An integrator of farm automation needs a driverless battery-electric tractor with a rotary tiller, for vegetable and grain farms that can't find drivers. It fits each machine to one customer's farm: its field maps, its position corrections and its other implements. Hitch and take-off must therefore be standard, and fuses and isolator must be reached without tools.

The machine works unattended in sun, rain, dust and mud. Its body may grow 30 K warmer than on the day it was built. It must watch for people on every side, stop from a button on either flank, hold itself when power fails, and still be towable.

The maker is a farm machinery builder with fabrication, machining and assembly shops. It buys from foundries, forges, moulders, plastics formers, printers, gear cutters, heat treaters, coaters, extruders and electronics houses.

| Target | Value |
|---|---|
| Volume | 10 a year |
| Price aim, with tiller | US$65,000 |
| Traction power | 37 kW |
| Speed at rated power | at least 5 km/h |
| Tilled width and depth | at least 1.3 m and 120 mm |
| Lift | 800 kg, 610 mm behind the hitch points |
| Front axle load, tiller raised | at least 20% of the weight |
| Hitch | ISO 730 category 1: pins 22 and 19 mm, lower span 683 mm, take-off end 500 to 575 mm ahead of the hitch points |
| Take-off | ISO 500 type 1, 35 mm, six splines, 540 rpm, at least 25 kW |
| Work per charge | 2 h at a mean 22 kW |
| Recharge | within 12 h at 230 V, 32 A |
| Turning radius, outer front wheel | at most 5 m |
| Mass with tiller | at most 3,000 kg |
| Width and height | at most 2.8 m and 2.2 m |

The designer's answer:

**What the soil and the hitch ask**

Three loads size the machine: pull at the tyres' grip, 800 kg on the linkage, and a tiller that meets stones. I expect about 2,600 kg with the tiller, 74% of it on the rear wheels. At a grip of 0.7 on wheels of 630 mm radius that is 2,600 × 0.74 × 9.81 × 0.7 × 0.63 = 8.3 kNm.

**Weight forward, to keep the steering**

Two hours at 22 kW need 44 kWh. Seven iron phosphate modules of 51.2 V and 154 Ah give 55 kWh at 358 V. Twice as many would add 406 kg and exceed the mass limit.

The modules are 464 mm wide and the rails leave 320 mm between them, so the battery lies on top of the frame, 1,810 mm ahead of the rear axle. On the rear deck, about 625 mm ahead, it would take 406 × 1,185 / 1,940 = 248 kg off the front axle, which would drop from an estimated 26% to 16%. That fails the brief.

**Two motors, one gearbox design**

One motor for wheels and tiller would tie the blades to ground speed. Each disc face carries two blades at 240 rpm. At 5.9 km/h each takes a 205 mm bite, at 2 km/h 69 mm. The farmer must be free to choose, so the take-off has its own motor.

Hub motors lose too: they double the motors, inverters and first gear stages for the same 8 kNm. One 37 kW motor with a lockable differential does it. Driving the front wheels would gain only their quarter of the grip, for a second driveline.

The price aim decides the reducer. One gearbox, 57/19 × 53/21 = 7.57:1, serves both motors:

- Take-off: 4,100 rpm becomes 542 rpm, and 70 Nm becomes 530 Nm, or 30 kW.
- Traction: a bought 4:1 bevel set and 4:1 planetaries follow, 121:1 in all. 118 Nm gives 14.3 kNm before losses, and the inverter holds it to the grip. 3,000 rpm gives 5.9 km/h.

Both halves of each case are the same grey iron casting, so one pattern makes 40 a year. Sand casting asks for draft (1.5°) and stock on the machined faces. The gears inside are hobbed from 16MnCr5 and case-hardened.

The wheel shafts are 42CrMo4. I size them as if one took all 8 kNm with the differential locked; its 55 mm neck then sees 16T/πd³ = 245 MPa in shear, of about 375 at yield. The wheel stands outside its two taper roller bearings, which are 260 mm apart, so the outer one carries about 12.6 kN from a 9.4 kN wheel load. With 800 kg on the linkage and weights on the nose, both grow by about 40%. So does the grip: 11.6 kNm would bring the neck to 355 MPa, so the inverter must stay at 8 kNm or the neck must grow.

**A front axle that rocks and turns tightly**

The axle is a welded S355 box, 108 mm high, rocking ±8° on a pin. Without an implement each wheel carries about 4.5 kN, or 6.6 kN if the 320 kg of nose weights for a heavy implement are still on. A threefold shock of 20 kN at 745 mm gives 14.9 kNm, and the two 116 × 8 flanges alone hold it at 173 MPa.

The inner wheel turns 36°, which puts the outer one on a radius of about 4.5 m. The bonnet's sides are scooped in to 278 mm from the centre to let it.

Turning on the spot needs about 0.7 × 9 kN × 0.172 m = 1.1 kNm; the arm allows for the 135 mm from kingpin to wheel and for the tyre's width. The 45/22 cylinder pulls 19.4 kN at 16 MPa. At its worst lever, 82 mm at full lock, that is 1.6 kNm. With nose weights and no implement the need is about as high, so the tractor should then roll as it steers.

**Lifting 800 kg**

The lift cylinder shortens by 189 mm as the links rise, so it must pull, with oil on the rod side. A 90/40 cylinder gives 5,105 mm² × 16 MPa = 81.7 kN. Its lever is 103 mm at both ends of travel and more between: 8.4 kNm, less friction. I estimate the need at 6.2 kNm. A load-holding valve keeps the implement up.

With the links level, the take-off ends 572 mm ahead of the hitch points.

**A tiller without a bare strip**

A central gearbox, 2.25:1, drives both rotor halves with 530 × 2.25 = 1.19 kNm. A side drive would leave no strip in the middle, but it puts a chain case in the soil at one end and its weight off centre. I keep the central one. The innermost blades stop 60 mm from the centre line, and a 108 mm share breaks the soil between them.

Eight welded discs carry 32 bought blades on through bolts, so that a broken one is changed in the field. The hood is 3 mm sheet on two 70 mm square tubes. The headstock's legs are 12 mm thick and its hitch lugs 15 mm.

**Frame and body at ten a year**

A frameless tractor, hung between large castings, needs big patterns for ten machines. Laser-cut 10 mm S355 plates need none. Two side plates are clamped between the axle's centre case and its brake housings, and welded to 200 mm deep rails.

For the body, injection moulds never pay at this volume, and hand-laid laminate costs hours per panel. ABS of 2.5 to 5 mm is thermoformed in hollow tools, trimmed on a router, bonded, and taped from behind. This asks for draft along one pull direction in each panel. Small pieces are sintered nylon without tools.

Warmed by 30 K, the body outgrows a cool frame by 2.2 m × 30 × 80 × 10⁻⁶ = 5.3 mm between its end mounts. Six rubber mounts, 30 mm high, take that up with about 3.1 mm of shear at the front end and 2.2 mm at the rear. Low satellite domes instead of masts keep the height down.

**Power, leads and stops**

Both drives together draw about 200 A, on 70 mm² cable to a 300 A fuse. High-voltage cables are orange, and the long ones run in clips along the battery's lid and over two bridges. Hoses to the steering hang in a loop for the axle's swing.

Each stop button has two contacts in two loops. One drops the contactors and valves, the other the inverters' torque. Springs then set a 1,200 Nm brake on each differential output: 2 × 1,200 × 4 = 9.6 kNm at the wheels, above the grip with the tiller on. A hand pump frees them for towing. Four radars of 150° look ahead, behind and to both sides.

**Building and reaching it**

The frame is welded first. The transaxle is lowered in, shimmed, and bolted through from both sides. Front axle, linkage, battery and loaded deck follow, then the body in one piece, the wheels and the tiller. The bonnet's lid pulls off four ball studs above the fuses and service plug. A hatch on two more covers the oil filler and hand pump.

**Check against the brief**

- Traction power: met, 37 kW at the motor. At 5.9 km/h the tyres' grip passes about 22 kW of it with the tiller on.
- Speed: met, 5.9 km/h. Fine tilth needs a slower pass.
- Tilled width: met, 1,432 mm. The rear tyres span 1,830 mm, so a wheel runs on the neighbouring strip.
- Depth: met; the gearbox leg touches the soil at 135 mm.
- Lift: met by calculation, to be tested. With 800 kg the nose needs about 320 kg of weights, whose carrier isn't included. They alone put 82 MPa into the rails where these are notched to 93 mm over the axle, before shocks. Carrier and weights must come with the machine, since without them the nose can rear up.
- Front axle load: 26% estimated, to be weighed.
- Hitch and take-off: met as drawn, 572 mm, 542 rpm and 30 kW; the welding jig must keep the links within the 3 mm left to 575. The headstock is tight, at an estimated 324 of 355 MPa with the rated load; to be tested. A factor of 1.1 leaves nothing for bumps on the road: legs and lugs need thicker plate, to be worked out with those shocks, and the tiller gets heavier.
- Work per charge: met when new, 2.5 h from full to empty. At 80% of its capacity 2.0 h are left, before motor losses: the usable charge over its life must be worked out, and larger modules fitted if it falls short, as an eighth in series would pass the inverters' 400 V.
- Recharge: met, 55.2 / 6.6 = 8.4 h before losses.
- Turning radius: met on firm ground, about 4.5 m.
- Mass: 2,600 kg estimated, to be weighed.
- Width and height: met, about 2.5 m and 1.95 m.
- Tool-free access: met for the fuses and service plug under the lid. The 12 V battery's own fuse lies deep under the body, behind the traction motor's cables: missed. It must move to the battery's outer side, and the left flank needs a door there that opens by hand; the reach is to be tested.
- Stops on both flanks and holding: met. With 800 kg and nose weights the brakes still hold 9.6 / 0.63 = 15.2 kN, a slope of about 27° where the tyres grip.
- Towing: missed so far, and to be tested. The brakes can be freed by hand, but the frame has no towing eye yet. The rails need one for a rigid bar, as the freed tractor can't brake itself. Nor can it steer: the bar must turn the front wheels too, once a valve opened by hand lets the steering cylinder's oil pass. Nothing uncouples the traction motor, so the speed up to which its voltage stays safe must be worked out.
- All-round watch: missed so far, and to be tested. The tyres shade small areas close to the machine, and the raised tiller hides part of the view behind. More sensors must look into these areas, some of them from the back of the tiller; trials must settle how many. The model below still lacks every change that this list calls for, and each of them holds up its release.
- Weather and heat: to be tested. The air slots total 0.043 m², about half the fan's area. Heat balances of the radiator and the uncooled battery must settle their size and whether the battery needs cooling.
- Maps and corrections: RTK receivers and radio modems are in the model; the software that loads a farm's data isn't, and must be shown to work.
- Price: not costed; quotes and shop hours must be added up first. The shared gearbox, the formed panels, the laser-cut frame and the bought axle units serve it.

design.py (build123d, millimetres) builds the pieces and their assembly, and ends with product, the parts list, where each made piece names the folder of its shop programs. Its other words: bodies: what moves as one, the first standing still; joins: how the copies of a body hold; joints: a tree, each at 0 in the pose drawn; stops: copies that meet at the end of a range; loops: pins that close a linkage; couples: gears, screws, belts and cables; rolls: how it runs on the floor; cables: drawn only; order: each copy with the way it comes from, and how far; show: about six seconds of the product at work; along: threaded on before the wire is fixed; digs: goes into the ground; yearly: how many are made in a year; spec: the ratings, loads, sizes and flows of such a product; drives: what moves each axis; tools: tool points with their payload. Part 1 of 6:

FILE: design.py
"""Driverless battery tractor with a rotary tiller. x to the rear, y to its right, z up; the rear axle stands at x = 0."""
from functools import cache
from math import acos, atan2, cos, degrees, dist, floor, hypot, pi, radians, sin, sqrt, tan

from build123d import *


# ---------------------------------------------------------------- axles and wheels
WHEELBASE = 1940
FRONT_X = -WHEELBASE
REAR_R, REAR_W, REAR_RIM_R, REAR_TRACK, REAR_LUGS = 630, 350, 381, 1480, 21
FRONT_R, FRONT_W, FRONT_RIM_R, FRONT_TRACK, FRONT_LUGS = 520, 300, 305, 1490, 18
SIDES = (-1, 1)  # left, right

# ---------------------------------------------------------------- features
CUT, KEEP = Mode.SUBTRACT, Mode.INTERSECT
ALONG_X, ALONG_Y, DOWN = Rot(0, 90, 0), Rot(-90, 0, 0), Rot(180, 0, 0)  # where a piece's z comes to lie
AGAINST_X, AGAINST_Y = Rot(0, -90, 0), Rot(90, 0, 0)


def outward(side):
    return ALONG_Y if side > 0 else AGAINST_Y


def polar(r, angle, about=(0, 0)):
    return about[0] + r * cos(radians(angle)), about[1] + r * sin(radians(angle))


def circle_of(count, across, first=0):
    return [polar(across / 2, first + 360 * k / count) for k in range(count)]


def corners(x, y):
    return [(a * x, b * y) for a in SIDES for b in SIDES]


def block(low, high, mode=Mode.ADD):
    add(Solid.make_box(*(b - a for a, b in zip(low, high)), Plane(low)), mode=mode)


def rod(d, start, end, mode=Mode.ADD):
    way = Vector(end) - Vector(start)
    add(Solid.make_cylinder(d / 2, way.length, Plane(start, z_dir=way)), mode=mode)


def bores(places, d, start, end, plane=Plane.XY, mode=CUT):
    """Round holes, or bosses, square to a plane."""
    add([plane * Solid.make_cylinder(d / 2, abs(end - start), Plane((x, y, min(start, end)))) for x, y in places], mode=mode)


def outline(points, radius=0):
    """A face with straight sides; a third number at a corner is its own radius."""
    with BuildSketch() as sketch:
        Polygon(*[p[:2] for p in points], align=None)
        for p in points:
            if r := p[2] if len(p) > 2 else radius:
                fillet(sketch.vertices().sort_by_distance((*p[:2], 0))[0], r)
    return sketch.face()


def prism(face, start, end, plane=Plane.XY, mode=Mode.ADD):
    extrude(plane.offset(start) * face, end - start, dir=plane.z_dir, mode=mode)


def revolved(profile, radius=0, mode=Mode.ADD):
    """The solid of a profile of (radius, z) about the z axis."""
    revolve(Plane.XZ * outline(profile, radius), Axis.Z, mode=mode)


def mirrored(points):
    return points + [(-p[0], *p[1:]) for p in points[::-1] if p[0]]


def left_hand(shape):
    with BuildPart() as left:
        add(shape.mirror(Plane.XZ))
    return left.part


def seat(plane, side):
    """The place of a right-hand piece that is drawn on this plane, or of its left hand."""
    flip = lambda v: (v.X, v.Y * side, v.Z)
    return Plane(flip(plane.origin), flip(plane.x_dir), flip(plane.z_dir)).location


SIDE_VIEW, FRONT_VIEW = Plane.XZ, Plane.YZ  # sketches in (x, z), whose normal is -y, and in (y, z), whose normal is x

UPRIGHT, ACROSS = SIDE_VIEW.location, FRONT_VIEW.location  # the places of plates that are drawn in these views
PITCH = {3: 0.5, 4: 0.7, 5: 0.8, 6: 1, 8: 1.25, 10: 1.5, 12: 1.75, 16: 2, 20: 2.5}
FINE = 1.5  # the pitch of plugs and rod ends
CLEAR = {3: 3.4, 4: 4.5, 6: 6.6, 8: 9, 10: 11, 12: 13.5, 16: 17.5, 20: 22}


def upright(y, thick):
    """The place of a side-view plate whose middle lies at y."""
    return Pos(0, y + thick / 2, 0) * UPRIGHT


def tapped(places, d, start, end, plane=Plane.XY, fine=False):
    """Blind threads, drilled three pitches deeper."""
    pitch = FINE if fine else PITCH[d]
    bores(places, d, start, end, plane)
    bores(places, d - pitch, end, end + (3 if end > start else -3) * pitch, plane)


def lead_in(places, d, size, z, way, plane=Plane.XY):
    """Chamfers at the mouths of bores that run from z this way."""
    add([plane * Solid.make_cone(d / 2 + size, d / 2, size, Plane((x, y, z), z_dir=(0, 0, way))) for x, y in places], mode=CUT)


def rounded(x0, x1, y0, y1, radius):
    return outline([(x0, y0), (x1, y0), (x1, y1), (x0, y1)], radius)


def hull(*circles):
    """The outline round circles of (x, y, radius), given anticlockwise."""
    edges, pairs = [], list(zip(circles, circles[1:] + circles[:1]))
    sides = [degrees(atan2(b[1] - a[1], b[0] - a[0]) - acos((a[2] - b[2]) / dist(a[:2], b[:2]))) for a, b in pairs]
    for (a, b), came, side in zip(pairs, sides[-1:] + sides, sides):
        edges.append(Edge.make_three_point_arc(*(polar(a[2], came + (side - came) % 360 * t, a) for t in (0, 0.5, 1))))
        edges.append(Edge.make_line(polar(a[2], side, a), polar(b[2], side, b)))
    return Face(Wire(edges))


def plate(face, thick, *holes):
    """A flat piece with holes of (diameter, places)."""
    with BuildPart() as flat:
        prism(face, 0, thick)
        for d, places in holes:
            bores(places, d, 0, thick)
    return flat.part


def bent(path, thick, radius):
    """The section of a sheet whose outer face runs anticlockwise through these corners."""
    def inside(k):
        ways = [(Vector(b) - Vector(a)).normalized() for a, b in zip(path, path[1:])][max(k - 1, 0) : k + 1]
        a, b = (Vector(-w.Y, w.X) for w in (ways[0], ways[-1]))
        return Vector(path[k]) + (a + b) * (thick / (1 + a.dot(b))), ways[0].cross(ways[-1]).Z

    near, far = [], []
    for k, p in enumerate(path):
        q, turn = inside(k)
        radii = (0, 0) if abs(turn) < 1e-9 else (radius + thick, radius)[:: 1 if turn > 0 else -1]
        near, far = [*near, (*p, radii[0])], [(q.X, q.Y, radii[1]), *far]
    return outline(near + far)


def stepped(start, outside, inside=(), edge=0.8):
    """The half section of a turned piece, from steps of (diameter, z where it ends) outside and inside, with its edges chamfered."""
    def run(steps):
        ends = [start, *(z for _, z in steps)]
        return [(d / 2, z) for (d, _), a, b in zip(steps, ends, ends[1:]) for z in (a, b)]

    sharp, profile = run(outside) + run(inside or [(0, outside[-1][1])])[::-1], []
    for a, b, c in zip(sharp[-1:] + sharp, sharp, sharp[1:] + sharp[:1]):
        back, ahead = Vector(a) - Vector(b), Vector(c) - Vector(b)
        if b[0] and ahead.cross(back).Z > 0 and min(back.length, ahead.length) > 2 * edge > 0:
            profile += [tuple(round(v, 3) for v in Vector(b) + way.normalized() * edge)[:2] for way in (back, ahead)]
        else:
            profile.append(b)
    return profile


def turned(profile):
    with BuildPart() as piece:
        revolved(profile)
    return piece.part


def length_of(w, h, wall, length):
    """A square tube along z, about its middle."""
    with BuildPart() as tube:
        prism(rounded(-w / 2, w / 2, -h / 2, h / 2, 2 * wall), -length / 2, length / 2)
        prism(rounded(wall - w / 2, w / 2 - wall, wall - h / 2, h / 2 - wall, wall), -length / 2, length / 2, mode=CUT)
    return tube.part


def toothed(module, count, low, high, play, hobbed=False):
    """Involute teeth between two radii, thinned by play; one stands on x. The hob leaves fillets at the roots."""
    pitch = module * count / 2
    base, foot = pitch * cos(radians(20)), low + hobbed * module * (0.17 + 6 / count)
    roll = lambda r: tan(acos(base / max(r, base))) - acos(base / max(r, base))
    half = lambda r: degrees((pi * module / 2 - play) / (2 * pitch) + roll(pitch) - roll(r))
    radii, edges = [max(foot, base) + (high - max(foot, base)) * t * t for t in spaced(0, 1, 4)], []
    toe = 180 / count - degrees((0.22 * module + play / 2) / pitch) if hobbed else half(low)
    for k in range(count):
        at, step = 360 * k / count, 360 / count
        for side in SIDES:
            edges.append(Edge.make_spline([Vector(polar(r, at + side * half(r))) for r in radii]))
            if foot < base:
                edges.append(Edge.make_line(*(polar(r, at + side * half(base)) for r in (foot, base))))
            if hobbed:
                edges.append(Edge.make_three_point_arc(*(polar(low + (foot - low) * up, at + side * (toe + (half(foot) - toe) * back)) for up, back in ((0, 0), (0.35, 0.7), (1, 1)))))
        edges.append(Edge.make_three_point_arc(*(polar(high, at + side * half(high)) for side in (-1, 0, 1))))
        edges.append(Edge.make_three_point_arc(*(polar(low, at + a) for a in (toe, step / 2, step - toe))))
    return Face(Wire(edges))


def backlash(module, spline=False):
    return 0.04 if spline else 0.04 * module


def cut_teeth(module, count, start, end, spline=False):
    pitch = module * count / 2
    teeth = toothed(module, count, pitch - 1.25 * module, pitch + 1.15 * module, backlash(module, spline), hobbed=True)
    prism(Face(Wire.make_circle(pitch + 2 * module), [teeth.outer_wire()]), start, end, mode=CUT)


def minor(module, count):
    """The bore of a hub before its spline is broached."""
    return module * (count - 1.25)


@cache
def splined(module, count):
    pitch = module * count / 2
    return toothed(module, count, minor(module, count) / 2 - 0.05, pitch + 1.15 * module, -0.04)

# ---------------------------------------------------------------- standard parts
# Bolts are of class 10.9. Those without a lock nut are set with thread lock, which also seals the ones that end in oil.
HEXAGON = {6: (10, 4), 8: (13, 5.3), 10: (16, 6.4), 12: (18, 7.5), 16: (24, 10), 20: (30, 12.5)}  # across flats, height
BALL_BEARING, HUB_BEARING, WHEEL_BEARING = (40, 80, 18), (50, 80, 20), (70, 125, 26.25)  # 6208, 32010 and 30214


def hexagon(across, start, end, mode=Mode.ADD):
    prism(outline(circle_of(6, across / cos(pi / 6))), start, end, mode=mode)


@cache
def bolt(d, length):
    with BuildPart() as body:
        hexagon(HEXAGON[d][0], 0, HEXAGON[d][1])
        bores([(0, 0)], d, -length, 0, mode=Mode.ADD)
    return body.part


@cache
def cap_screw(d, length):
    with BuildPart() as body:
        revolved(stepped(-length, [(d, 0), ({3: 5.5, 4: 7, 6: 10, 8: 13, 10: 16, 12: 18}[d], d)], edge=0))
        hexagon(0.8 * d, 0.45 * d, d, CUT)
    return body.part


@cache
def lock_nut(d):
    flats, (steel, high) = HEXAGON[d][0], {6: (5.2, 7), 10: (8.4, 11.4), 12: (10.8, 14.4), 16: (14.8, 19.6), 20: (18, 24)}[d]
    with BuildPart() as body:
        hexagon(flats, 0, steel)
        revolved([(0, steel), (flats * 0.47, steel), (flats * 0.4, high), (0, high)])
        bores([(0, 0)], d, 0, high)
    return body.part


def thin_nut(d, flats, high):
    with BuildPart() as body:
        hexagon(flats, 0, high)
        bores([(0, 0)], d, 0, high)
    return body.part


PLUG_D, PLUG_LONG, PORT_OUT = 16, 10, 20  # taper threads, which seal by themselves


def oil_plug():
    """DIN 906; its top lies on z = 0."""
    with BuildPart() as body:
        bores([(0, 0)], PLUG_D, -PLUG_LONG, 0, mode=Mode.ADD)
        hexagon(8, -5, 0, CUT)
    return body.part


def breather():
    with BuildPart() as body:
        revolved(stepped(-PLUG_LONG, [(PLUG_D, 12), (20, PORT_OUT)]))
        hexagon(19, 5, 12)
    return body.part


PORT_BORE, PORT_LONG, PORT_RING, PORT_RING_Z = 12, 46, (9, 1.5), -42


def hose_port():
    """It screws into a housing, and its nose seals with an O-ring in the unit inside."""
    nose, groove = PORT_BORE - 0.2, PORT_BORE - 1.6 * PORT_RING[1]
    with BuildPart() as body:
        revolved(stepped(-PORT_LONG, [(nose, PORT_RING_Z - 1), (groove, PORT_RING_Z + 1), (nose, -PLUG_LONG), (PLUG_D, 12), (12, PORT_OUT)]))
        hexagon(19, 5, 12)
        bores([(0, 0)], 5, -PORT_LONG, PORT_OUT)
    return body.part


def grease_nipple():
    """DIN 71412 A."""
    with BuildPart() as body:
        revolved(stepped(-5.5, [(6, 3), (4.5, 6), (6.5, 10)]))
        hexagon(7, 0, 3)
    return body.part


def o_ring(bore, cord):
    with BuildPart() as body:
        Torus((bore + cord) / 2, cord / 2)
    return body.part


def grommet(hole, wall):
    return turned(stepped(-2, [(hole + 4, 0), (hole, wall), (hole + 10, wall + 3)], [(hole - 6, wall + 3)], 0))


def cable_gland():
    with BuildPart() as body:
        revolved(stepped(-8, [(PLUG_D, 3.5), (15.2, 5.5), (21.2, 25)], [(10.2, 25)]))
        hexagon(19, 0, 3.5)
        bores([(0, 0)], 10.2, 0, 3.5)
    return body.part


def rivet(grip):
    return turned([(0, -grip - 2.4), (3.5, -grip - 2.4, 2.3), (3.5, -grip), (2, -grip), (2, 0), (3.5, 0), (3.5, 2.4, 2.3), (0, 2.4)])


def insert():
    return turned(stepped(-5, [(4, 0)], [(3, 0)], 0))


@cache
def ring(bore, outside, width):
    return turned(stepped(0, [(outside, width)], [(bore, width)]))


SEAT_FIT = 0.03  # the seat of a taper roller cup or a plain bearing is this much under its ring


def lip_seal(shaft, outside, width):
    """Its lip is drawn free, within the shaft."""
    r, grip = shaft / 2, (outside - shaft) / 18
    return turned([(r + 0.5, 0), (outside / 2, 0), (outside / 2, width), (r + 0.5, width), (r - grip, width - 2), (r - grip, 2)])


@cache
def bearing(bore, outside, width):
    """The inner and the outer ring, which meet in the pitch circle of the balls or rollers."""
    mean = (bore + outside) / 4
    race = lambda r: [(r, 0), (r, width * 0.3), (r + width * 0.15, width * 0.3), (r + width * 0.15, width * 0.7), (r, width * 0.7), (r, width)]
    seat_of = lambda r, way: [(r + way, width), (r, width - 1), (r, 1), (r + way, 0)]
    return turned(race(mean - 0.02) + seat_of(bore / 2, 1)), turned(race(mean + 0.02) + seat_of(outside / 2, -1))


def socketed(part, ball, x=0):
    with BuildPart() as housing:
        add(part)
        with Locations((x, 0, 0)):
            Sphere(ball / 2 + 0.03, mode=CUT)
    return housing.part


def eye_ball(bore, across, wide):
    with BuildPart() as ball:
        Sphere(across / 2)
        bores([(0, 0)], across + 1, -wide / 2, wide / 2, mode=KEEP)
        bores([(0, 0)], bore, -wide / 2, wide / 2)
    return ball.part


def hub_cap(bore, across, high):
    """It is driven into the hub that ends at z = 0."""
    return turned(stepped(-10, [(bore, 0), (across, high)], [(bore - 6, high - 4), (0, high)], 2))


WASHERS = {"planet": (11, 44, 4), "rotor": (17, 50, 6), "small": (17, 60, 6), "large": (21, 78, 8)}  # they hold gears, bearings, hubs, arms and links on their shafts


def make_end_washer(size):
    bore, outside, thick = WASHERS[size]
    return plate(Face(Wire.make_circle(outside / 2)), thick, (bore, [(0, 0)]))


PEG_D, PEG_REACH, CLIP_WIRE = 10, 32, 4
CLIP_AT = CLIP_WIRE / 2 + 0.15


def clevis_pin(d, grip):
    """The head lies on z = 0, with a peg that keeps it from turning; a clip goes through below the grip."""
    with BuildPart() as pin:
        revolved(stepped(-grip - 16, [(d, 0)], edge=1.5))
        prism(hull((0, 0, d / 2 + 4), (PEG_REACH, 0, 8)), 0, 8)
        bores([(PEG_REACH, 0)], PEG_D - 0.4, -8, 0, mode=Mode.ADD)
        rod(CLIP_WIRE + 0.1, (0, -d, -grip - CLIP_AT), (0, d, -grip - CLIP_AT), CUT)
    return pin.part


@cache
def spring_clip(d):
    """About the axis of a pin of this size."""
    bow = d / 2 + CLIP_WIRE / 2
    with BuildPart() as clip:
        with BuildLine() as wire:
            leg = Line((-bow - 6, 0), (bow + 14, 0))
            loop = TangentArc(leg @ 1, (bow + 14, bow), tangent=leg % 1)
            Line(loop @ 1, (-bow, bow))
        with BuildSketch(FRONT_VIEW.offset(-bow - 6)) as section:
            Circle(CLIP_WIRE / 2)
        sweep(section.sketch, wire.line)
    return clip.part
# ---------------------------------------------------------------- shell
WALL, BONNET_WALL, CENTRE_WALL = 4, 3.5, 5
BOND, THIN_BOND, BUTT = 0.2, 0.15, 0.18  # glue lines
NOSE_SEAM, COWL_SEAM, TAIL_SEAM = -2560, -1780, -560
CHIN_Z, SKIRT_Z, TAIL_Z, LID_Z, LID_GAP = 585, 520, 1290, 1495, 3
SKIRT_Y, SCOOP_Y, BONNET_Y, BONNET_TAPER = 835, 278, 380, 4
WELL_X, WELL_Z, WELL_R = -1870, 565, 840  # the back wall of the front wheel well
FENDER_Z, AXLE_ARCH_R = 1210, 310
HATCH, HATCH_LIFT = (-520, 100, -200, 200), 4  # the dark top panel lies on a seal over this opening, and lifts off above the oil filler


def bonnet_y(x):
    return BONNET_Y + (x - NOSE_SEAM) * tan(radians(BONNET_TAPER))


def station(x, *section):
    return [(x, y, z) for y, z in section]


def bonnet_row(x, top):
    y = bonnet_y(x)
    return station(x, (y, 480), (y, 760), (y, 1000), (y, 1200), (y, 1380), (y, 1470), (y - 5, 1535), (y - 110, top / 2 + 780), (y / 2 - 40, top - 14), (0, top + 2))


def waist_row(x, *upper):
    return station(x, (SKIRT_Y, 480), (SKIRT_Y, 760), (SKIRT_Y, 1000), *upper)


def fan_row(x, y, *upper):
    return [*station(x, (y, 480), (y, 760), (y, 1000)), *upper]


# Sections of the upper body's right half, each from the skirt to the centre line; at both ends they fan out round the corner.
BODY = [
    fan_row(-2440, 388, (-2440, 388, 1200), (-2460, 387, 1370), (-2540, 384, 1430), (-2615, 365, 1440), (-2700, 262, 1440), (-2780, 120, 1440), (-2797, 0, 1440)),
    fan_row(-2420, 390, (-2420, 390, 1200), (-2440, 388, 1380), (-2520, 385, 1460), (-2605, 364, 1495), (-2692, 260, 1500), (-2770, 120, 1500), (-2786, 0, 1500)),
    fan_row(-2400, 391, (-2400, 391, 1200), (-2410, 390, 1380), (-2480, 386, 1470), (-2580, 362, 1525), (-2675, 250, 1545), (-2755, 115, 1552), (-2775, 0, 1558)),
    fan_row(-2370, 393, (-2370, 393, 1200), (-2370, 393, 1380), (-2410, 390, 1470), (-2480, 378, 1532), (-2560, 262, 1560), (-2610, 125, 1572), (-2620, 0, 1578)),
    bonnet_row(-2300, 1602),
    bonnet_row(-2050, 1632),
    bonnet_row(-1880, 1650),
    bonnet_row(-1800, 1656),
    bonnet_row(-1745, 1656),
    station(-1700, (470, 480), (470, 760), (470, 1000), (470, 1200), (470, 1380), (450, 1460), (425, 1520), (320, 1565), (160, 1585), (0, 1593)),
    station(-1600, (640, 480), (640, 760), (640, 1000), (640, 1200), (600, 1360), (500, 1450), (430, 1510), (320, 1560), (160, 1582), (0, 1590)),
    station(-1490, (780, 480), (780, 760), (780, 1000), (770, 1190), (690, 1350), (560, 1450), (450, 1530), (330, 1585), (165, 1610), (0, 1620)),
    waist_row(-1410, (815, 1180), (735, 1345), (600, 1480), (480, 1630), (370, 1750), (185, 1800), (0, 1812)),
    waist_row(-1310, (828, 1180), (765, 1345), (645, 1510), (540, 1680), (440, 1805), (215, 1845), (0, 1858)),
    waist_row(-1150, (835, 1180), (785, 1345), (660, 1510), (555, 1680), (450, 1812), (220, 1852), (0, 1865)),
    waist_row(-1000, (835, 1180), (805, 1345), (675, 1500), (555, 1660), (440, 1805), (215, 1855), (0, 1868)),
    waist_row(-915, (835, 1180), (815, 1345), (700, 1470), (560, 1570), (410, 1690), (205, 1775), (0, 1790)),
    waist_row(-850, (835, 1180), (825, 1345), (725, 1450), (570, 1515), (400, 1580), (200, 1625), (0, 1638)),
    waist_row(-760, (835, 1180), (833, 1345), (765, 1450), (610, 1530), (420, 1610), (210, 1660), (0, 1674)),
    waist_row(-650, (835, 1180), (838, 1360), (825, 1510), (700, 1610), (480, 1720), (235, 1790), (0, 1806)),
    waist_row(-530, (835, 1190), (840, 1400), (845, 1590), (790, 1715), (530, 1785), (260, 1875), (0, 1892)),
    waist_row(-350, (835, 1200), (840, 1410), (840, 1600), (790, 1735), (540, 1795), (265, 1898), (0, 1918)),
    fan_row(-170, 820, (-170, 820, 1200), (-150, 822, 1400), (-130, 812, 1580), (-115, 745, 1705), (-105, 510, 1770), (-100, 250, 1842), (-100, 0, 1858)),
    fan_row(-50, 795, (-40, 792, 1200), (0, 785, 1380), (60, 750, 1540), (110, 660, 1645), (150, 450, 1700), (180, 220, 1730), (190, 0, 1742)),
    fan_row(10, 775, (40, 765, 1190), (120, 735, 1340), (225, 665, 1480), (320, 560, 1570), (390, 390, 1610), (435, 190, 1622), (445, 0, 1632)),
    fan_row(50, 760, (90, 745, 1170), (190, 700, 1295), (320, 610, 1405), (440, 490, 1475), (525, 345, 1505), (555, 170, 1520), (567, 0, 1530)),
    fan_row(85, 745, (130, 725, 1140), (225, 675, 1250), (350, 585, 1325), (465, 465, 1365), (540, 330, 1380), (562, 165, 1388), (574, 0, 1392)),
    fan_row(120, 730, (160, 700, 1100), (245, 645, 1190), (350, 560, 1230), (445, 445, 1240), (512, 315, 1240), (532, 160, 1240), (544, 0, 1240)),
]


def nose_row(z, lean, prow=0):
    half = [(-2470, bonnet_y(-2470)), (-2530, bonnet_y(-2530)), (-2570 - lean / 3, 379), (-2610 - lean, 362), (-2697 - lean, 262), (-2772 - lean - prow, 125), (-2796 - lean - prow, 0)]
    return [(x, -y, z) for x, y in half] + [(x, y, z) for x, y in half[-2::-1]]


# Level sections of the nose, from the lid down over the grille to the bumper.
NOSE = [nose_row(1540, -16), nose_row(1400, 7), nose_row(1200, 40), nose_row(1020, 68, 4), nose_row(945, 78, 8), nose_row(905, 84, 38), nose_row(860, 84, 38), nose_row(720, 82, 36), nose_row(630, 80, 34), nose_row(550, 62, 30)]


def flank_row(x, scoop):
    y = bonnet_y(x)
    low = y + (SCOOP_Y - y) * scoop
    return station(x, (low, 480), (low, 640), (low, 800), (low, 930), ((y + 2 * low) / 3, 1040), (y, 1140), (y, 1200), (y, 1260), (y, 1400), (y, 1540))


# The bonnet's side, scooped below the fender to let the wheel steer.
FLANK = [flank_row(x, scoop) for x, scoop in ((-2620, 0), (-2560, 0), (-2510, 0), (-2440, 0.6), (-2340, 1), (-2200, 1), (-1950, 1), (-1700, 1), (-1450, 1), (-1200, 1), (-980, 1))]

# Front fender: ribs from below the lip up and in to the bonnet's side, nose first.
FRONT_FENDER = [
    [(-2280, 915, 1160), (-2390, 835, 1170), (-2495, 705, 1170), (-2565, 555, 1170), (-2585, 420, 1170), (-2585, 340, 1170)],
    [(-2255, 920, 1162), (-2360, 830, 1213), (-2455, 697, 1243), (-2520, 560, 1262), (-2535, 420, 1270), (-2535, 340, 1270)],
    [(-2220, 928, 1165), (-2310, 860, 1255), (-2385, 720, 1320), (-2420, 570, 1355), (-2430, 430, 1367), (-2430, 340, 1365)],
    [(-2150, 938, 1165), (-2195, 890, 1275), (-2225, 750, 1362), (-2240, 590, 1402), (-2240, 440, 1410), (-2240, 340, 1408)],
    [(-1980, 945, 1165), (-1980, 905, 1282), (-1980, 770, 1372), (-1980, 610, 1412), (-1980, 460, 1418), (-1980, 340, 1418)],
    [(-1750, 940, 1165), (-1735, 895, 1272), (-1725, 785, 1358), (-1720, 650, 1400), (-1720, 500, 1410), (-1720, 340, 1412)],
    [(-1580, 915, 1165), (-1545, 888, 1250), (-1520, 825, 1318), (-1512, 720, 1345), (-1510, 540, 1355), (-1510, 340, 1357)],
    [(-1450, 900, 1160), (-1400, 878, 1220), (-1378, 835, 1258), (-1375, 750, 1264), (-1375, 560, 1265), (-1375, 340, 1265)],
    [(-1380, 885, 1140), (-1325, 868, 1160), (-1297, 835, 1168), (-1295, 760, 1170), (-1295, 570, 1170), (-1295, 340, 1170)],
]

# Rear fender: ribs from beyond the lip in to the wheel well.
REAR_FENDER = [
    [(-745, 1330, 700), (-775, 1130, 700), (-790, 960, 700), (-792, 820, 700), (-792, 640, 700), (-792, 440, 700)],
    [(-660, 1340, 885), (-722, 1140, 910), (-760, 970, 925), (-772, 820, 930), (-772, 640, 930), (-772, 440, 930)],
    [(-570, 1350, 1055), (-645, 1160, 1103), (-690, 985, 1130), (-705, 825, 1140), (-705, 640, 1140), (-705, 440, 1140)],
    [(-435, 1360, 1205), (-495, 1185, 1275), (-535, 1010, 1320), (-550, 830, 1335), (-550, 640, 1337), (-550, 440, 1337)],
    [(-240, 1370, 1290), (-280, 1205, 1365), (-303, 1020, 1425), (-310, 830, 1450), (-310, 640, 1452), (-310, 440, 1452)],
    [(-10, 1380, 1305), (-20, 1215, 1372), (-28, 1030, 1440), (-30, 830, 1475), (-30, 640, 1483), (-30, 440, 1485)],
    [(235, 1380, 1300), (230, 1215, 1355), (230, 1030, 1420), (230, 820, 1460), (230, 640, 1475), (230, 440, 1480)],
    [(560, 1380, 1240), (560, 1215, 1290), (560, 1030, 1345), (560, 820, 1395), (560, 640, 1415), (560, 440, 1420)],
]


def blend(points, t):
    """The smooth curve that these points control, at t from 0 to their number less one."""
    k = min(max(floor(t), 0), len(points) - 2)
    f, b, c = t - k, points[k], points[k + 1]
    a = points[k - 1] if k else [2 * p - q for p, q in zip(b, c)]
    d = points[k + 2] if k + 2 < len(points) else [2 * q - p for p, q in zip(b, c)]
    weights = ((1 - f) ** 3, 3 * f**3 - 6 * f * f + 4, -3 * f**3 + 3 * f * f + 3 * f + 1, f**3)
    return tuple(sum(w * v for w, v in zip(weights, values)) / 6 for values in zip(a, b, c, d))


def spot(net, u, v, lift=0.0):
    """The point of a sculpted face at row u and column v, lifted outward."""
    k = max(min(floor(u), len(net) - 2) - 1, 0)
    at = lambda du, dv: Vector(blend([blend(row, v + dv) for row in net[k : k + 4]], u + du - k))
    here = at(0, 0)
    return here + (at(0, 0.001) - here).cross(at(0.001, 0) - here).normalized() * lift if lift else here


def spaced(a, b, count):
    return [a + (b - a) * i / count for i in range(count + 1)]


def sculpted(net, us, vs, lift=0.0, fine=3):
    """The face between rows us and columns vs."""
    along, across = (spaced(a, b, max(round((b - a) * fine), 6)) for a, b in (us, vs))
    ribs = [Wire([Edge.make_spline([spot(net, u, v, lift) for v in across], parameters=across)]) for u in along]
    return Shell.make_loft(ribs).face()


def skin(net, us, vs, top=0.0, wall=WALL, fine=3):
    """A wall of even thickness under that face."""
    outer, inner = (sculpted(net, us, vs, lift, fine) for lift in (top, top - wall))
    rims = [Face.make_surface_from_curves(a, b) for a, b in zip(outer.edges(), inner.edges())]
    return Solid(Shell([outer, inner, *rims])).fix()


def seek(net, x=None, y=None, z=None, lift=0.0):
    """The row and column at which a sculpted face has these two coordinates."""
    (i, a), (j, b) = [(k, value) for k, value in enumerate((x, y, z)) if value is not None]
    miss = lambda p: (tuple(p)[i] - a, tuple(p)[j] - b)
    u, v = min(((r, c) for r, row in enumerate(net) for c in range(len(row))), key=lambda rc: hypot(*miss(net[rc[0]][rc[1]])))
    for _ in range(30):
        (e, f), (eu, fu), (ev, fv) = (miss(spot(net, u + du, v + dv, lift)) for du, dv in ((0, 0), (0.01, 0), (0, 0.01)))
        if hypot(e, f) < 1e-3:
            break
        area = (eu - e) * (fv - f) - (ev - e) * (fu - f)
        du, dv = 0.01 * (f * (ev - e) - e * (fv - f)) / area, 0.01 * (e * (fu - f) - f * (eu - e)) / area
        damp = min(1, 0.5 / hypot(du, dv))
        u, v = u + du * damp, v + dv * damp
    return u, v


def on(net, lift=0.0, **where):
    return spot(net, *seek(net, lift=lift, **where), lift)

def local(net, plane):
    return [[tuple(plane.to_local_coords(Vector(p))) for p in row] for row in net]


def tangent(net, lift=0.0, **where):
    """The plane that touches a sculpted face; its x runs from row to row."""
    u, v = seek(net, **where)
    here = spot(net, u, v)
    return Plane(spot(net, u, v, lift), spot(net, u + 0.001, v) - here, spot(net, u, v, 1) - here)


def patch(net, reach, **where):
    """The rows and columns round this place."""
    u, v = seek(net, **where)
    return (u - reach[0], u + reach[0]), (v - reach[1], min(v + reach[1], 9.3))


def pad(net, thick, reach=(1.3, 1.3), under=BOND, **where):
    """A layer that lies on a sculpted face round this place."""
    return skin(net, *patch(net, reach, **where), under + thick, thick, fine=4)


def both_halves(half):
    with BuildPart() as whole:
        add(half)
        block((-4000, 0, 0), (2000, 2000, 3000), KEEP)
        mirror(about=Plane.XZ)
    return whole.part


def body_room(lift, way, reach=(1.3, 1.3), **where):
    """What lies behind the body's face round this place, seen along this way."""
    return Solid.extrude(sculpted(BODY, *patch(BODY, reach, **where), lift, fine=4), Vector(way) * 400)


def column_at(fender, u, y):
    """The column at which a fender's rib comes to this y."""
    low, high = 0, 5
    for _ in range(14):
        low, high = ((low + high) / 2, high) if spot(fender, u, (low + high) / 2).Y > y else (low, (low + high) / 2)
    return low


def root_line(fender, rows, wall=CENTRE_WALL, view=SIDE_VIEW):
    """Where the body's wall comes down on a fender, in this view."""
    line = []
    for u in rows:
        y = 700
        for _ in range(6):
            p = spot(fender, u, column_at(fender, u, y), BOND)
            y = on(BODY, -wall, x=p.X, z=p.Z).Y
        line.append(tuple(view.to_local_coords(p))[:2])
    return line


def well_x(r, z):
    return WELL_X + sqrt(r * r - (z - WELL_Z) ** 2)


GRILLE = [(0, 1456, 40), (245, 1404, 10), (246, 1349, 10), (92, 1377, 8), (92, 1338, 8), (240, 1290, 12), (240, 1187, 10), (170, 1195, 8), (170, 1163, 8), (240, 1130, 12), (240, 1052, 10), (168, 1059, 8), (168, 1027, 8), (242, 998, 10), (242, 948, 20), (0, 908, 300)]
HEADLAMP = [(266, 1431), (356, 1412), (348, 1226), (328, 954), (266, 954)]
INTAKE_W, INTAKE_Z, RADAR_W, RADAR_Z = 540, (716, 872), 200, (604, 690)
NOSE_PATCH, BACKING = ((0, 9), (0, 12)), 3
BEHIND_NOSE = -BONNET_WALL - BOND


def nose_windows():
    across = lambda w, zs: outline([(-w / 2, zs[0]), (w / 2, zs[0]), (w / 2, zs[1]), (-w / 2, zs[1])], 10)
    return [outline(mirrored(GRILLE)), *(outline([(y * side, z) for y, z in HEADLAMP], 10) for side in SIDES), across(INTAKE_W, INTAKE_Z), across(RADAR_W, RADAR_Z)]


RIVET_GRIP, RIVET_HOLE = 7, 4.2
RIVETS = [tangent(NOSE, 0.15, y=side * (INTAKE_W / 2 + 9), z=z) for side in SIDES for z in (INTAKE_Z[0] + 14, INTAKE_Z[1] - 24)]
RIVET_HOLES = [(at.origin + at.z_dir * 3, at.origin - at.z_dir * 10) for at in RIVETS]


def make_nose():
    with BuildPart() as nose:
        add(skin(NOSE, *NOSE_PATCH, wall=BONNET_WALL))
        block((-3000, -500, CHIN_Z), (NOSE_SEAM - BOND, 500, LID_Z), KEEP)
        for window in nose_windows():
            prism(window, -3000, -2500, FRONT_VIEW, CUT)
        for hole in RIVET_HOLES:
            rod(RIVET_HOLE, *hole, CUT)
    return nose.part


GRILLE_PATCH, INTAKE_PATCH, RADAR_PATCH, LENS_PATCH = ((0.1, 5.8), (3.3, 8.7)), ((4.6, 7.8), (3, 9)), ((6.8, 8.9), (4.6, 7.4)), ((0.2, 4.6), (7.4, 10.4))
INTAKE_SLOT, INTAKE_ROWS, INTAKE_BAYS = 6, spaced(724, 864, 14), [(y - 60, y + 60) for y in spaced(-195, 195, 3)]


def make_grille():
    with BuildPart() as grille:
        add(skin(NOSE, *GRILLE_PATCH, BEHIND_NOSE, BACKING))
        block((-3000, -251, 896), (-2600, 251, 1472), KEEP)
    return grille.part


def make_intake_panel():
    with BuildPart() as panel:
        add(skin(NOSE, *INTAKE_PATCH, BEHIND_NOSE, BACKING))
        block((-3000, -300, INTAKE_Z[0] - 12), (-2752, 300, INTAKE_Z[1] + 14), KEEP)
        with BuildSketch(FRONT_VIEW.offset(-3000)):
            for a, b in INTAKE_BAYS:
                with Locations([((a + b) / 2, z) for z in INTAKE_ROWS]):
                    SlotOverall(b - a, INTAKE_SLOT)
        extrude(amount=400, mode=CUT)
        for hole in RIVET_HOLES:
            rod(RIVET_HOLE, *hole, CUT)
    return panel.part


def make_radar_window():
    with BuildPart() as window:
        add(skin(NOSE, *RADAR_PATCH, BEHIND_NOSE, BACKING))
        block((-3000, -RADAR_W / 2 - 12, RADAR_Z[0] - 12), (-2600, RADAR_W / 2 + 12, RADAR_Z[1] + 10), KEEP)
    return window.part


LAMP_FRAME = Plane((-2690, 312, 1195), (0.156, 0, 0.988), (-0.691, 0.714, 0.109))  # x up the lamp, z out of the nose's corner


def make_headlamp_lens_right():
    with BuildPart() as lens:
        add(skin(local(NOSE, LAMP_FRAME), *LENS_PATCH, BEHIND_NOSE, BACKING))
        block((-262, -68, -100), (256, 76, 100), KEEP)
    return lens.part


LID_PATCH, CENTRE_PATCH, TAIL_PATCH, TOP_PATCH = ((0, 8), (3.6, 9.2)), ((6.6, 20.2), (0, 9.2)), ((19.2, 27), (2.6, 9.2)), ((17.8, 24.6), (6.3, 9.2))


def make_lid():
    with BuildPart() as lid:
        add(both_halves(skin(BODY, *LID_PATCH)))
        block((-3000, -600, LID_Z + LID_GAP), (COWL_SEAM - LID_GAP, 600, 1800), KEEP)
    return lid.part


FLANK_PATCH, FLANK_FINE, FLANK_TOP = ((0, 10), (0, 9)), 8, 1402


def flank_outline():
    r = WELL_R - 0.1
    with BuildSketch() as sketch:
        with BuildLine():
            top = Polyline((well_x(r, FENDER_Z), FENDER_Z), (well_x(r, FENDER_Z), FLANK_TOP), (COWL_SEAM, FLANK_TOP), (COWL_SEAM, LID_Z), (NOSE_SEAM, LID_Z), (NOSE_SEAM, CHIN_Z), (FRONT_X + 560, CHIN_Z), (FRONT_X + 700, SKIRT_Z), (well_x(r, SKIRT_Z), SKIRT_Z))
            RadiusArc(top @ 0, top @ 1, r)
        make_face()
        fillet([sketch.vertices().sort_by_distance(corner)[0] for corner in ((COWL_SEAM, FLANK_TOP, 0), top @ 0)], 7)
        with Locations((FRONT_X, FRONT_R)):
            Circle(AXLE_ARCH_R, mode=CUT)
    return sketch.face()


def make_bonnet_side_right():
    with BuildPart() as flank:
        add(skin(FLANK, *FLANK_PATCH, wall=BONNET_WALL, fine=FLANK_FINE))
        prism(flank_outline(), -700, 0, SIDE_VIEW, KEEP)
    return flank.part


STOP_AT, STOP_CUP_D = (-1245, 1350), 74
DISPLAY_AT, DISPLAY_SIZE, DISPLAY_Y = (-982, 1363), (264, 196), 852
CHARGE_AT, CHARGE_D, FLAP_AT, FLAP_SIZE = (-935, 1105), 150, (-912, 950), (190, 80)
KEY_AT, FLAP_T, SWITCH_HOLE = (FLAP_AT[0] - 53, FLAP_AT[1]), 8, 22.3  # IEC 60947-5-1
WHIPS = {"front": dict(x=-1180, y=445), "rear": dict(x=-365, y=585)}
DOME_X, DOME_LEAD_Y, LEAD_HOLE = {"front": -1195, "rear": -391}, 34, 12
REAR_WELL_X, REAR_WELL_Z = -778, 800


@cache
def rear_root():
    return root_line(REAR_FENDER, spaced(0.3, 3.3, 15))


@cache
def centre_outline():
    r = WELL_R + WALL + 0.1
    front = [p for p in root_line(FRONT_FENDER, spaced(4.5, 7.5, 12)) if p[1] > FENDER_Z + 15]
    rear = rear_root()
    with BuildSketch() as sketch:
        Polygon((COWL_SEAM + BOND, SKIRT_Z), (TAIL_SEAM, SKIRT_Z), (TAIL_SEAM, 2000), (COWL_SEAM + BOND, 2000), align=None)
        with BuildLine():
            over = Spline(*front, (well_x(r, FENDER_Z) + 3, FENDER_Z))
            step = Line(over @ 1, (well_x(r, FENDER_Z - 10), FENDER_Z - 10))
            back = RadiusArc(step @ 1, (well_x(r, 500), 500), r)
            Polyline(back @ 1, (front[0][0], 500), front[0])
        make_face(mode=CUT)
        with BuildLine():
            Spline(*rear)
            Polyline(rear[0], (rear[0][0], 500), (rear[-1][0], 500), rear[-1])
        make_face(mode=CUT)
        with Locations(STOP_AT):
            Circle(STOP_CUP_D / 2 + 0.15, mode=CUT)
    return sketch.face()


def whip_hole(which):
    at = tangent(BODY, **WHIPS[which])
    return at.origin + at.z_dir * 5, at.origin - at.z_dir * 15


def dome_hole(which):
    at = on(BODY, x=DOME_X[which], y=DOME_LEAD_Y)
    return at + (0, 0, 15), at - (0, 0, 15)


@cache
def centre_panel():
    with BuildPart() as panel:
        add(skin(BODY, *CENTRE_PATCH, wall=CENTRE_WALL))
        prism(centre_outline(), -1000, -BUTT / 2, SIDE_VIEW, KEEP)
        rod(LEAD_HOLE, *whip_hole("front"), CUT)
    return panel.part


SERVICE_HOLES = ((CHARGE_AT, 80), (DISPLAY_AT, 30), (KEY_AT, 40))


def make_centre_panel_right():
    with BuildPart() as panel:
        add(centre_panel())
        rod(LEAD_HOLE, *dome_hole("front"), CUT)
        for at, d in SERVICE_HOLES:
            bores([at], d, -1000, -500, SIDE_VIEW)
    return panel.part


TAIL_SLANT = 25  # the wheel arch is trimmed from this far behind the side
TAIL_VIEW = SIDE_VIEW.rotated((0, 0, -TAIL_SLANT))


@cache
def tail_arch():
    rows = spaced(2.7, 6.66, 18)
    arch = root_line(REAR_FENDER, rows[:8], 0, TAIL_VIEW) + root_line(REAR_FENDER, rows[8:], WALL, TAIL_VIEW)
    heel = TAIL_VIEW.to_local_coords(on(BODY[20:], x=490, z=1380))
    with BuildSketch() as sketch:
        with BuildLine():
            over = Spline(*arch)
            down = TangentArc(arch[-1], (heel.X, heel.Y), tangent=over % 1)
            Polyline(down @ 1, (heel.X, 1200), (arch[0][0], 1200), arch[0])
        make_face()
    return sketch.face()


TAIL_LAMP_W, TAIL_LAMPS = 600, {"work": (1470, 62), "brake": (1368, 46)}  # height above the ground, and of the strip
TAIL_LEAD_Y = 200


def tail_lamp_hole(z):
    at = on(BODY[20:], y=TAIL_LEAD_Y, z=z)
    return at + (10, 0, 0), at - (15, 0, 0)


def hatch_outline(wider=0):
    x0, x1, y0, y1 = HATCH
    return rounded(x0 - wider, x1 + wider, y0 - wider, y1 + wider, 60 + wider)


@cache
def tail_panel():
    with BuildPart() as panel:
        add(skin(BODY, *TAIL_PATCH))
        block((TAIL_SEAM + BUTT, BUTT / 2, TAIL_Z), (700, 1000, 2000), KEEP)
        prism(tail_arch(), -1000, -300, TAIL_VIEW, CUT)
        prism(hatch_outline(), 1650, 2000, mode=CUT)
        rod(LEAD_HOLE, *whip_hole("rear"), CUT)
    return panel.part


def make_tail_panel_right():
    with BuildPart() as panel:
        add(tail_panel())
        for z, _ in TAIL_LAMPS.values():
            rod(LEAD_HOLE, *tail_lamp_hole(z), CUT)
    return panel.part


TOP_PANEL = [(-662, 0), (-645, 210), (-585, 345), (-430, 385), (-200, 385), (30, 330), (220, 190), (305, 0)]


def top_outline():
    with BuildSketch() as sketch:
        with BuildLine():
            Spline(*TOP_PANEL, *((x, -y) for x, y in TOP_PANEL[-2:0:-1]), periodic=True)
        make_face()
    return sketch.face()


def make_top_panel():
    with BuildPart() as panel:
        add(both_halves(skin(BODY, *TOP_PATCH, HATCH_LIFT + BACKING, BACKING)))
        prism(top_outline(), 1500, 2100, mode=KEEP)
        rod(LEAD_HOLE, *dome_hole("rear"), CUT)
    return panel.part


def hatch_seal():
    """Drawn as thick as it is before the hatch squeezes it."""
    with BuildPart() as seal:
        add(skin(BODY, (19.4, 23.4), (7.4, 9.2), 1.5 * HATCH_LIFT, 1.5 * HATCH_LIFT - 0.1))
        prism(hatch_outline(22) - hatch_outline(10), 1650, 2000, mode=KEEP)
    return both_halves(seal.part)


# Glass tape, laid in adhesive, backs each butt joint of the shell
TAPE_HALF, TAPE_T = 25, 1.5


def spine_tape(rows, wall, xs):
    with BuildPart() as tape:
        add(skin(BODY, rows, (8.6, 9.2), -wall - THIN_BOND, TAPE_T))
        block((xs[0], -1, TAIL_Z + 10), (xs[1], TAPE_HALF, 2000), KEEP)
    return both_halves(tape.part)


@cache
def waist_tape_right():
    rows, columns = (19.2, 20.2), (3.2, 9.2)
    with BuildPart() as step:
        add(skin(BODY, (19.1, 20.3), (3.1, 9.1), -1, CENTRE_WALL + THIN_BOND - 1, fine=4))
        block((-700, 1, 1390), (TAIL_SEAM + BUTT, 900, 2000), KEEP)
    with BuildPart() as tape:
        add(skin(BODY, rows, columns, -WALL - THIN_BOND, TAPE_T + CENTRE_WALL - WALL, fine=4))
        block((TAIL_SEAM - TAPE_HALF, 3, 1400), (TAIL_SEAM + TAPE_HALF, 900, 2000), KEEP)
        add(step.part, mode=CUT)
    return tape.part


@cache
def nose_tape_right():
    with BuildPart() as tape:
        add(skin(NOSE, NOSE_PATCH[0], (9, 12), -BONNET_WALL - THIN_BOND, 2 * TAPE_T))
        block((NOSE_SEAM - TAPE_HALF, 0, CHIN_Z + 10), (NOSE_SEAM + TAPE_HALF, 500, 1395), KEEP)
        add(skin(FLANK, (0.9, 2), (0.2, 8.5), 1, BONNET_WALL + BOND + 1, FLANK_FINE), mode=CUT)
    return tape.part


WELT_R, WELTS = 9, {"front": (FRONT_FENDER, spaced(0.6, 7.2, 22)), "rear": (REAR_FENDER, spaced(0.6, 6.2, 20))}


@cache
def welt_right(which):
    (fender, rows), line = WELTS[which], []
    for u in rows:
        y = 700
        for _ in range(8):
            v = column_at(fender, u, y)
            p = spot(fender, u, v)
            wall = tangent(FLANK if p.X < COWL_SEAM else BODY, x=p.X, z=p.Z)
            y = wall.origin.Y
        up = spot(fender, u, v, 1) - p
        line.append(p + (up + wall.z_dir) * ((WELT_R - 1) / (1 + up.dot(wall.z_dir))))
    with BuildPart() as welt:
        with BuildLine() as path:
            run = Spline(*line)
        with BuildSketch(Plane(run @ 0, z_dir=run % 0)) as section:
            Circle(WELT_R)
        sweep(section.sketch, path.line)
    return welt.part


FENDER_FRAME = Plane((NOSE_SEAM, BONNET_Y, FENDER_Z), (*polar(1, BONNET_TAPER), 0), (0, 0, 1))
FRONT_FENDER_PATCH = ((0, 8), (0, 5))


@cache
def make_front_fender_right():
    with BuildPart() as fender:
        add(skin(local(FRONT_FENDER, FENDER_FRAME), *FRONT_FENDER_PATCH))
        block((BOND, THIN_BOND, 0), (1400, 700, 300), KEEP)
    return fender.part


WING_TILT, WING_ROOT_Y = 28, 480
WING_FRAME = Plane((REAR_WELL_X, 0, REAR_WELL_Z), (cos(radians(WING_TILT)), 0, sin(radians(WING_TILT))), (-sin(radians(WING_TILT)), 0, cos(radians(WING_TILT))))
WING_LIP = [(-20, 838), (108, 935), (288, 1080), (559, 1170), (857, 1212), (1085, 1220)]  # along the fender's chord, and y
WING_HEEL = (1372, 540)
REAR_FENDER_PATCH = ((0, 7), (0, 5))


def wing_outline():
    with BuildSketch() as sketch:
        with BuildLine():
            Spline(*WING_LIP)
            Polyline(WING_LIP[-1], WING_HEEL, (WING_HEEL[0], WING_ROOT_Y), (WING_LIP[0][0], WING_ROOT_Y), WING_LIP[0])
        make_face()
    return sketch.face()


@cache
def make_rear_fender_right():
    with BuildPart() as fender:
        add(skin(local(REAR_FENDER, WING_FRAME), *REAR_FENDER_PATCH))
        prism(wing_outline(), 0, 600, mode=KEEP)
    return fender.part


# The lamp pod along the rear fender's trailing edge: x from the tip to the heel, y down, z out of the edge.
POD_BACK = 3
POD_FRAME = Plane(WING_FRAME.from_local_coords(WING_LIP[-1]), WING_FRAME.from_local_coords(WING_HEEL) - WING_FRAME.from_local_coords(WING_LIP[-1]), (WING_FRAME.from_local_coords(WING_HEEL) - WING_FRAME.from_local_coords(WING_LIP[-1])).cross(WING_FRAME.z_dir) * -1)


def pod_row(x, low, high, deep):
    """Heights count against the pod frame's y, which points down."""
    mid, half = (low + high) / 2, (high - low) / 2
    return [(x, -(mid + half * across), deep * out - 14) for across, out in ((-1.08, 0), (-1, 0.45), (-0.7, 1), (0.25, 0.85), (0.86, 0.38), (1.12, 0))]


POD = [pod_row(-45, 15, 70, 1), pod_row(-5, 15, 70, 42), pod_row(110, -8, 76, 66), pod_row(280, -50, 76, 90), pod_row(450, -92, 58, 102), pod_row(600, -122, 30, 102), pod_row(690, -128, 8, 80), pod_row(735, -122, -2, 1)]
POD_PATCH, POD_LEAD = ((0, 7), (0, 5)), spot(POD, 5, 2.15)


@cache
def make_pod_right():
    with BuildPart() as pod:
        add(skin(POD, *POD_PATCH, wall=BACKING))
        block((-100, -200, THIN_BOND), (900, 200, 200), KEEP)
        bores([(POD_LEAD.X, POD_LEAD.Y)], 8, 0, 200)
    return pod.part


def make_pod_back():
    with BuildPart() as back:
        rim = make_pod_right().faces().sort_by(Axis.Z)[0].outer_wire()
        extrude(Face(rim).translate((0, 0, -THIN_BOND)), POD_BACK, dir=(0, 0, 1))
        bores([(POD_LEAD.X, POD_LEAD.Y)], LEAD_HOLE, 0, POD_BACK)
    return back.part

# ---------------------------------------------------------------- wheel wells and what is bonded to the shell
WELL_Y, WELL_ARC, REAR_WELL_Y = (SCOOP_Y - 4, 838), (-3, 49.6), SKIRT_Y - CENTRE_WALL - 0.15


def make_front_well():
    """About the well's axis."""
    with BuildPart() as wall:
        with BuildSketch(Plane.XZ.rotated((0, 0, WELL_ARC[0]))) as section:
            with Locations((WELL_R, 0)):
                Rectangle(WALL, WELL_Y[1] - WELL_Y[0], align=Align.MIN)
        revolve(section.sketch, Axis.Z, WELL_ARC[1] - WELL_ARC[0])
    return wall.part


def make_rear_well():
    return plate(rounded(0, REAR_WELL_Y - WING_ROOT_Y, SKIRT_Z, REAR_WELL_Z - 12, 2), WALL)


# An inner wall keeps the rear tyre's spray off the deck; with a rib it carries the fender and the tail
INNER_WELL_Y, FENDER_RIB_X, UNDER_FENDER = 516, 0, -WALL - THIN_BOND


def make_inner_well():
    arch = [tuple(spot(REAR_FENDER, u, column_at(REAR_FENDER, u, INNER_WELL_Y + WALL / 2), UNDER_FENDER))[::2] for u in spaced(0.5, 6, 33)]
    with BuildSketch() as sketch:
        with BuildLine():
            Spline(*arch)
            Polyline(arch[-1], (arch[-1][0] - 100, 1200), (-200, arch[0][1]), arch[0])
        make_face()
    return plate(sketch.face(), WALL)


def make_fender_rib():
    top = [tuple(on(REAR_FENDER, UNDER_FENDER, x=FENDER_RIB_X, y=y))[1:] for y in spaced(INNER_WELL_Y + WALL + THIN_BOND, 1130, 16)]
    with BuildSketch() as sketch:
        with BuildLine():
            Spline(*top)
            Polyline(top[-1], (top[-1][0], top[-1][1] - 14), (top[0][0], 1350), top[0])
        make_face()
    return plate(sketch.face(), WALL)


WEDGE_AT, WEDGE_TURN, WEDGE_TAB, WEDGE_R = -2518, 55, 36, 8
WEDGE = [(0, -198), (190, -112), (545, -12), (545, -2), (0, -2)]  # along the blade, and below the fender's lip
WEDGE_LENS, WEDGE_HOLE = [(20, -155, 8), (85, -128, 40), (150, -70, 60), (305, -42, 3), (260, -24, 20), (20, -20, 8)], (135, -118)
WEDGE_FRAME = Plane((WEDGE_AT, bonnet_y(WEDGE_AT) + THIN_BOND, FENDER_Z), FENDER_FRAME.x_dir, (0, 0, 1))
BLADE = Plane((0, 0, 0), (*polar(1, WEDGE_TURN), 0), (*polar(1, WEDGE_TURN - 90), 0))


@cache
def make_wedge_right():
    with BuildPart() as wedge:
        prism(bent([(-WEDGE_TAB, 0), (0, 0), polar(WEDGE[2][0], WEDGE_TURN)], WALL, WEDGE_R), WEDGE[0][1], WEDGE[-1][1])
        prism(outline([(30, -250), (30, WEDGE[0][1]), *WEDGE[1:3], (560, WEDGE[2][1]), (560, -250)]), -20, 20, BLADE, CUT)
        bores([WEDGE_HOLE], 12, -20, 20, BLADE)
    return wedge.part


def make_wedge_lens():
    return plate(outline(WEDGE_LENS), BACKING)


GILL_T, GILL_R = 2.5, 9
GILLS = {"front": [(-494, 1712), (-412, 1692), (-452, 1600), (-505, 1560)], "middle": [(-350, 1730), (-254, 1718), (-312, 1646), (-366, 1622)], "rear": [(-218, 1734), (-138, 1716), (-178, 1672), (-226, 1655)]}


def gill_middle(which):
    return dict(zip("xz", (sum(values) / 4 for values in zip(*GILLS[which]))))


GILL_FRAMES = {which: tangent(BODY, **gill_middle(which)) for which in GILLS}


def gill_skin(which):
    """The body's sections in the gill's own frame, and the rows and columns under it."""
    return local(BODY, GILL_FRAMES[which]), *patch(BODY, (0.9, 0.9), **gill_middle(which))


def gill_corners(which):
    return [tuple(GILL_FRAMES[which].to_local_coords(on(BODY, x=x, z=z)))[:2] for x, z in GILLS[which]]


@cache
def make_gill_right(which):
    with BuildPart() as gill:
        add(skin(*gill_skin(which), BOND + GILL_T, GILL_T, fine=4))
        prism(outline(gill_corners(which), GILL_R), -60, 20, mode=KEEP)
    return gill.part


BADGE_AT, BADGE_SIZE = dict(x=-1160, z=1625), (250, 205)


@cache
def make_badge_right():
    with BuildPart() as badge:
        add(pad(BODY, 7, **BADGE_AT))
        prism(Face(Wire([Edge.make_ellipse(BADGE_SIZE[0] / 2, BADGE_SIZE[1] / 2)])), -90, 40, tangent(BODY, **BADGE_AT), KEEP)
    return badge.part


RIBS, RIB_X, RIB_W, RIB_H = {"inner": 180, "outer": 320}, (-1330, -1050), 30, 12


@cache
def make_rib_right(which):
    y = RIBS[which]
    with BuildPart() as rib:
        add(pad(BODY, RIB_H, (1.6, 0.35), x=sum(RIB_X) / 2, y=y))
        prism(hull((RIB_X[0] + RIB_W / 2, y, RIB_W / 2), (RIB_X[1] - 5, y, 5)), 1600, 2000, mode=KEEP)
    return rib.part


ON_HATCH = HATCH_LIFT + BACKING + BOND
LOUVRES, LOUVRE_W, LOUVRE_H = {"front": (-618, 320), "middle": (-572, 350), "rear": (-526, 370)}, 24, 10  # x, and length


def make_louvre(which):
    x, long = LOUVRES[which]
    with BuildPart() as louvre:
        add(both_halves(pad(BODY, LOUVRE_H, (0.6, 0.7), ON_HATCH, x=x, y=80)))
        prism(hull((x, -long / 2 + LOUVRE_W / 2, LOUVRE_W / 2), (x, long / 2 - LOUVRE_W / 2, LOUVRE_W / 2)), 1600, 2000, mode=KEEP)
    return louvre.part


def make_flap(keyed=False):
    w, h = FLAP_SIZE  # frame and flap are one piece, bonded shut on the flank
    with BuildPart() as flap:
        prism(rounded(-w / 2, w / 2, -h / 2, h / 2, 26), 0, FLAP_T)
        fillet(flap.edges().group_by(Axis.Z)[-1], 5)
        prism(rounded(6 - w / 2, w / 2 - 6, 6 - h / 2, h / 2 - 6, 20) - rounded(9 - w / 2, w / 2 - 9, 9 - h / 2, h / 2 - 9, 17), FLAP_T - 2, FLAP_T, mode=CUT)
        if keyed:
            bores([(KEY_AT[0] - FLAP_AT[0], 0)], SWITCH_HOLE, 0, FLAP_T)
    return flap.part


def key_switch():
    with BuildPart() as switch:
        revolved(stepped(-48, [(22, 0), (30, 6), (18, 9)]))
        block((-1, -5, 3), (1, 5, 9), CUT)
    return switch.part


INLET_Y = 842


def make_charge_ring():
    with BuildPart() as collar:
        bores([CHARGE_AT], CHARGE_D, -INLET_Y, -800, SIDE_VIEW, Mode.ADD)
        add(body_room(BOND, (0, -1, 0), (1.8, 1), x=CHARGE_AT[0], z=CHARGE_AT[1]), mode=CUT)
        bores([CHARGE_AT], SERVICE_HOLES[0][1] - 3, -INLET_Y, -800, SIDE_VIEW)
    return collar.part


def charge_inlet():
    """With its lid shut."""
    return turned(stepped(-70, [(40, -50), (SERVICE_HOLES[0][1] - 3.2, 0), (CHARGE_D - 14, 8)], edge=3))


SCREEN, SCREEN_T = (214, 150), 22
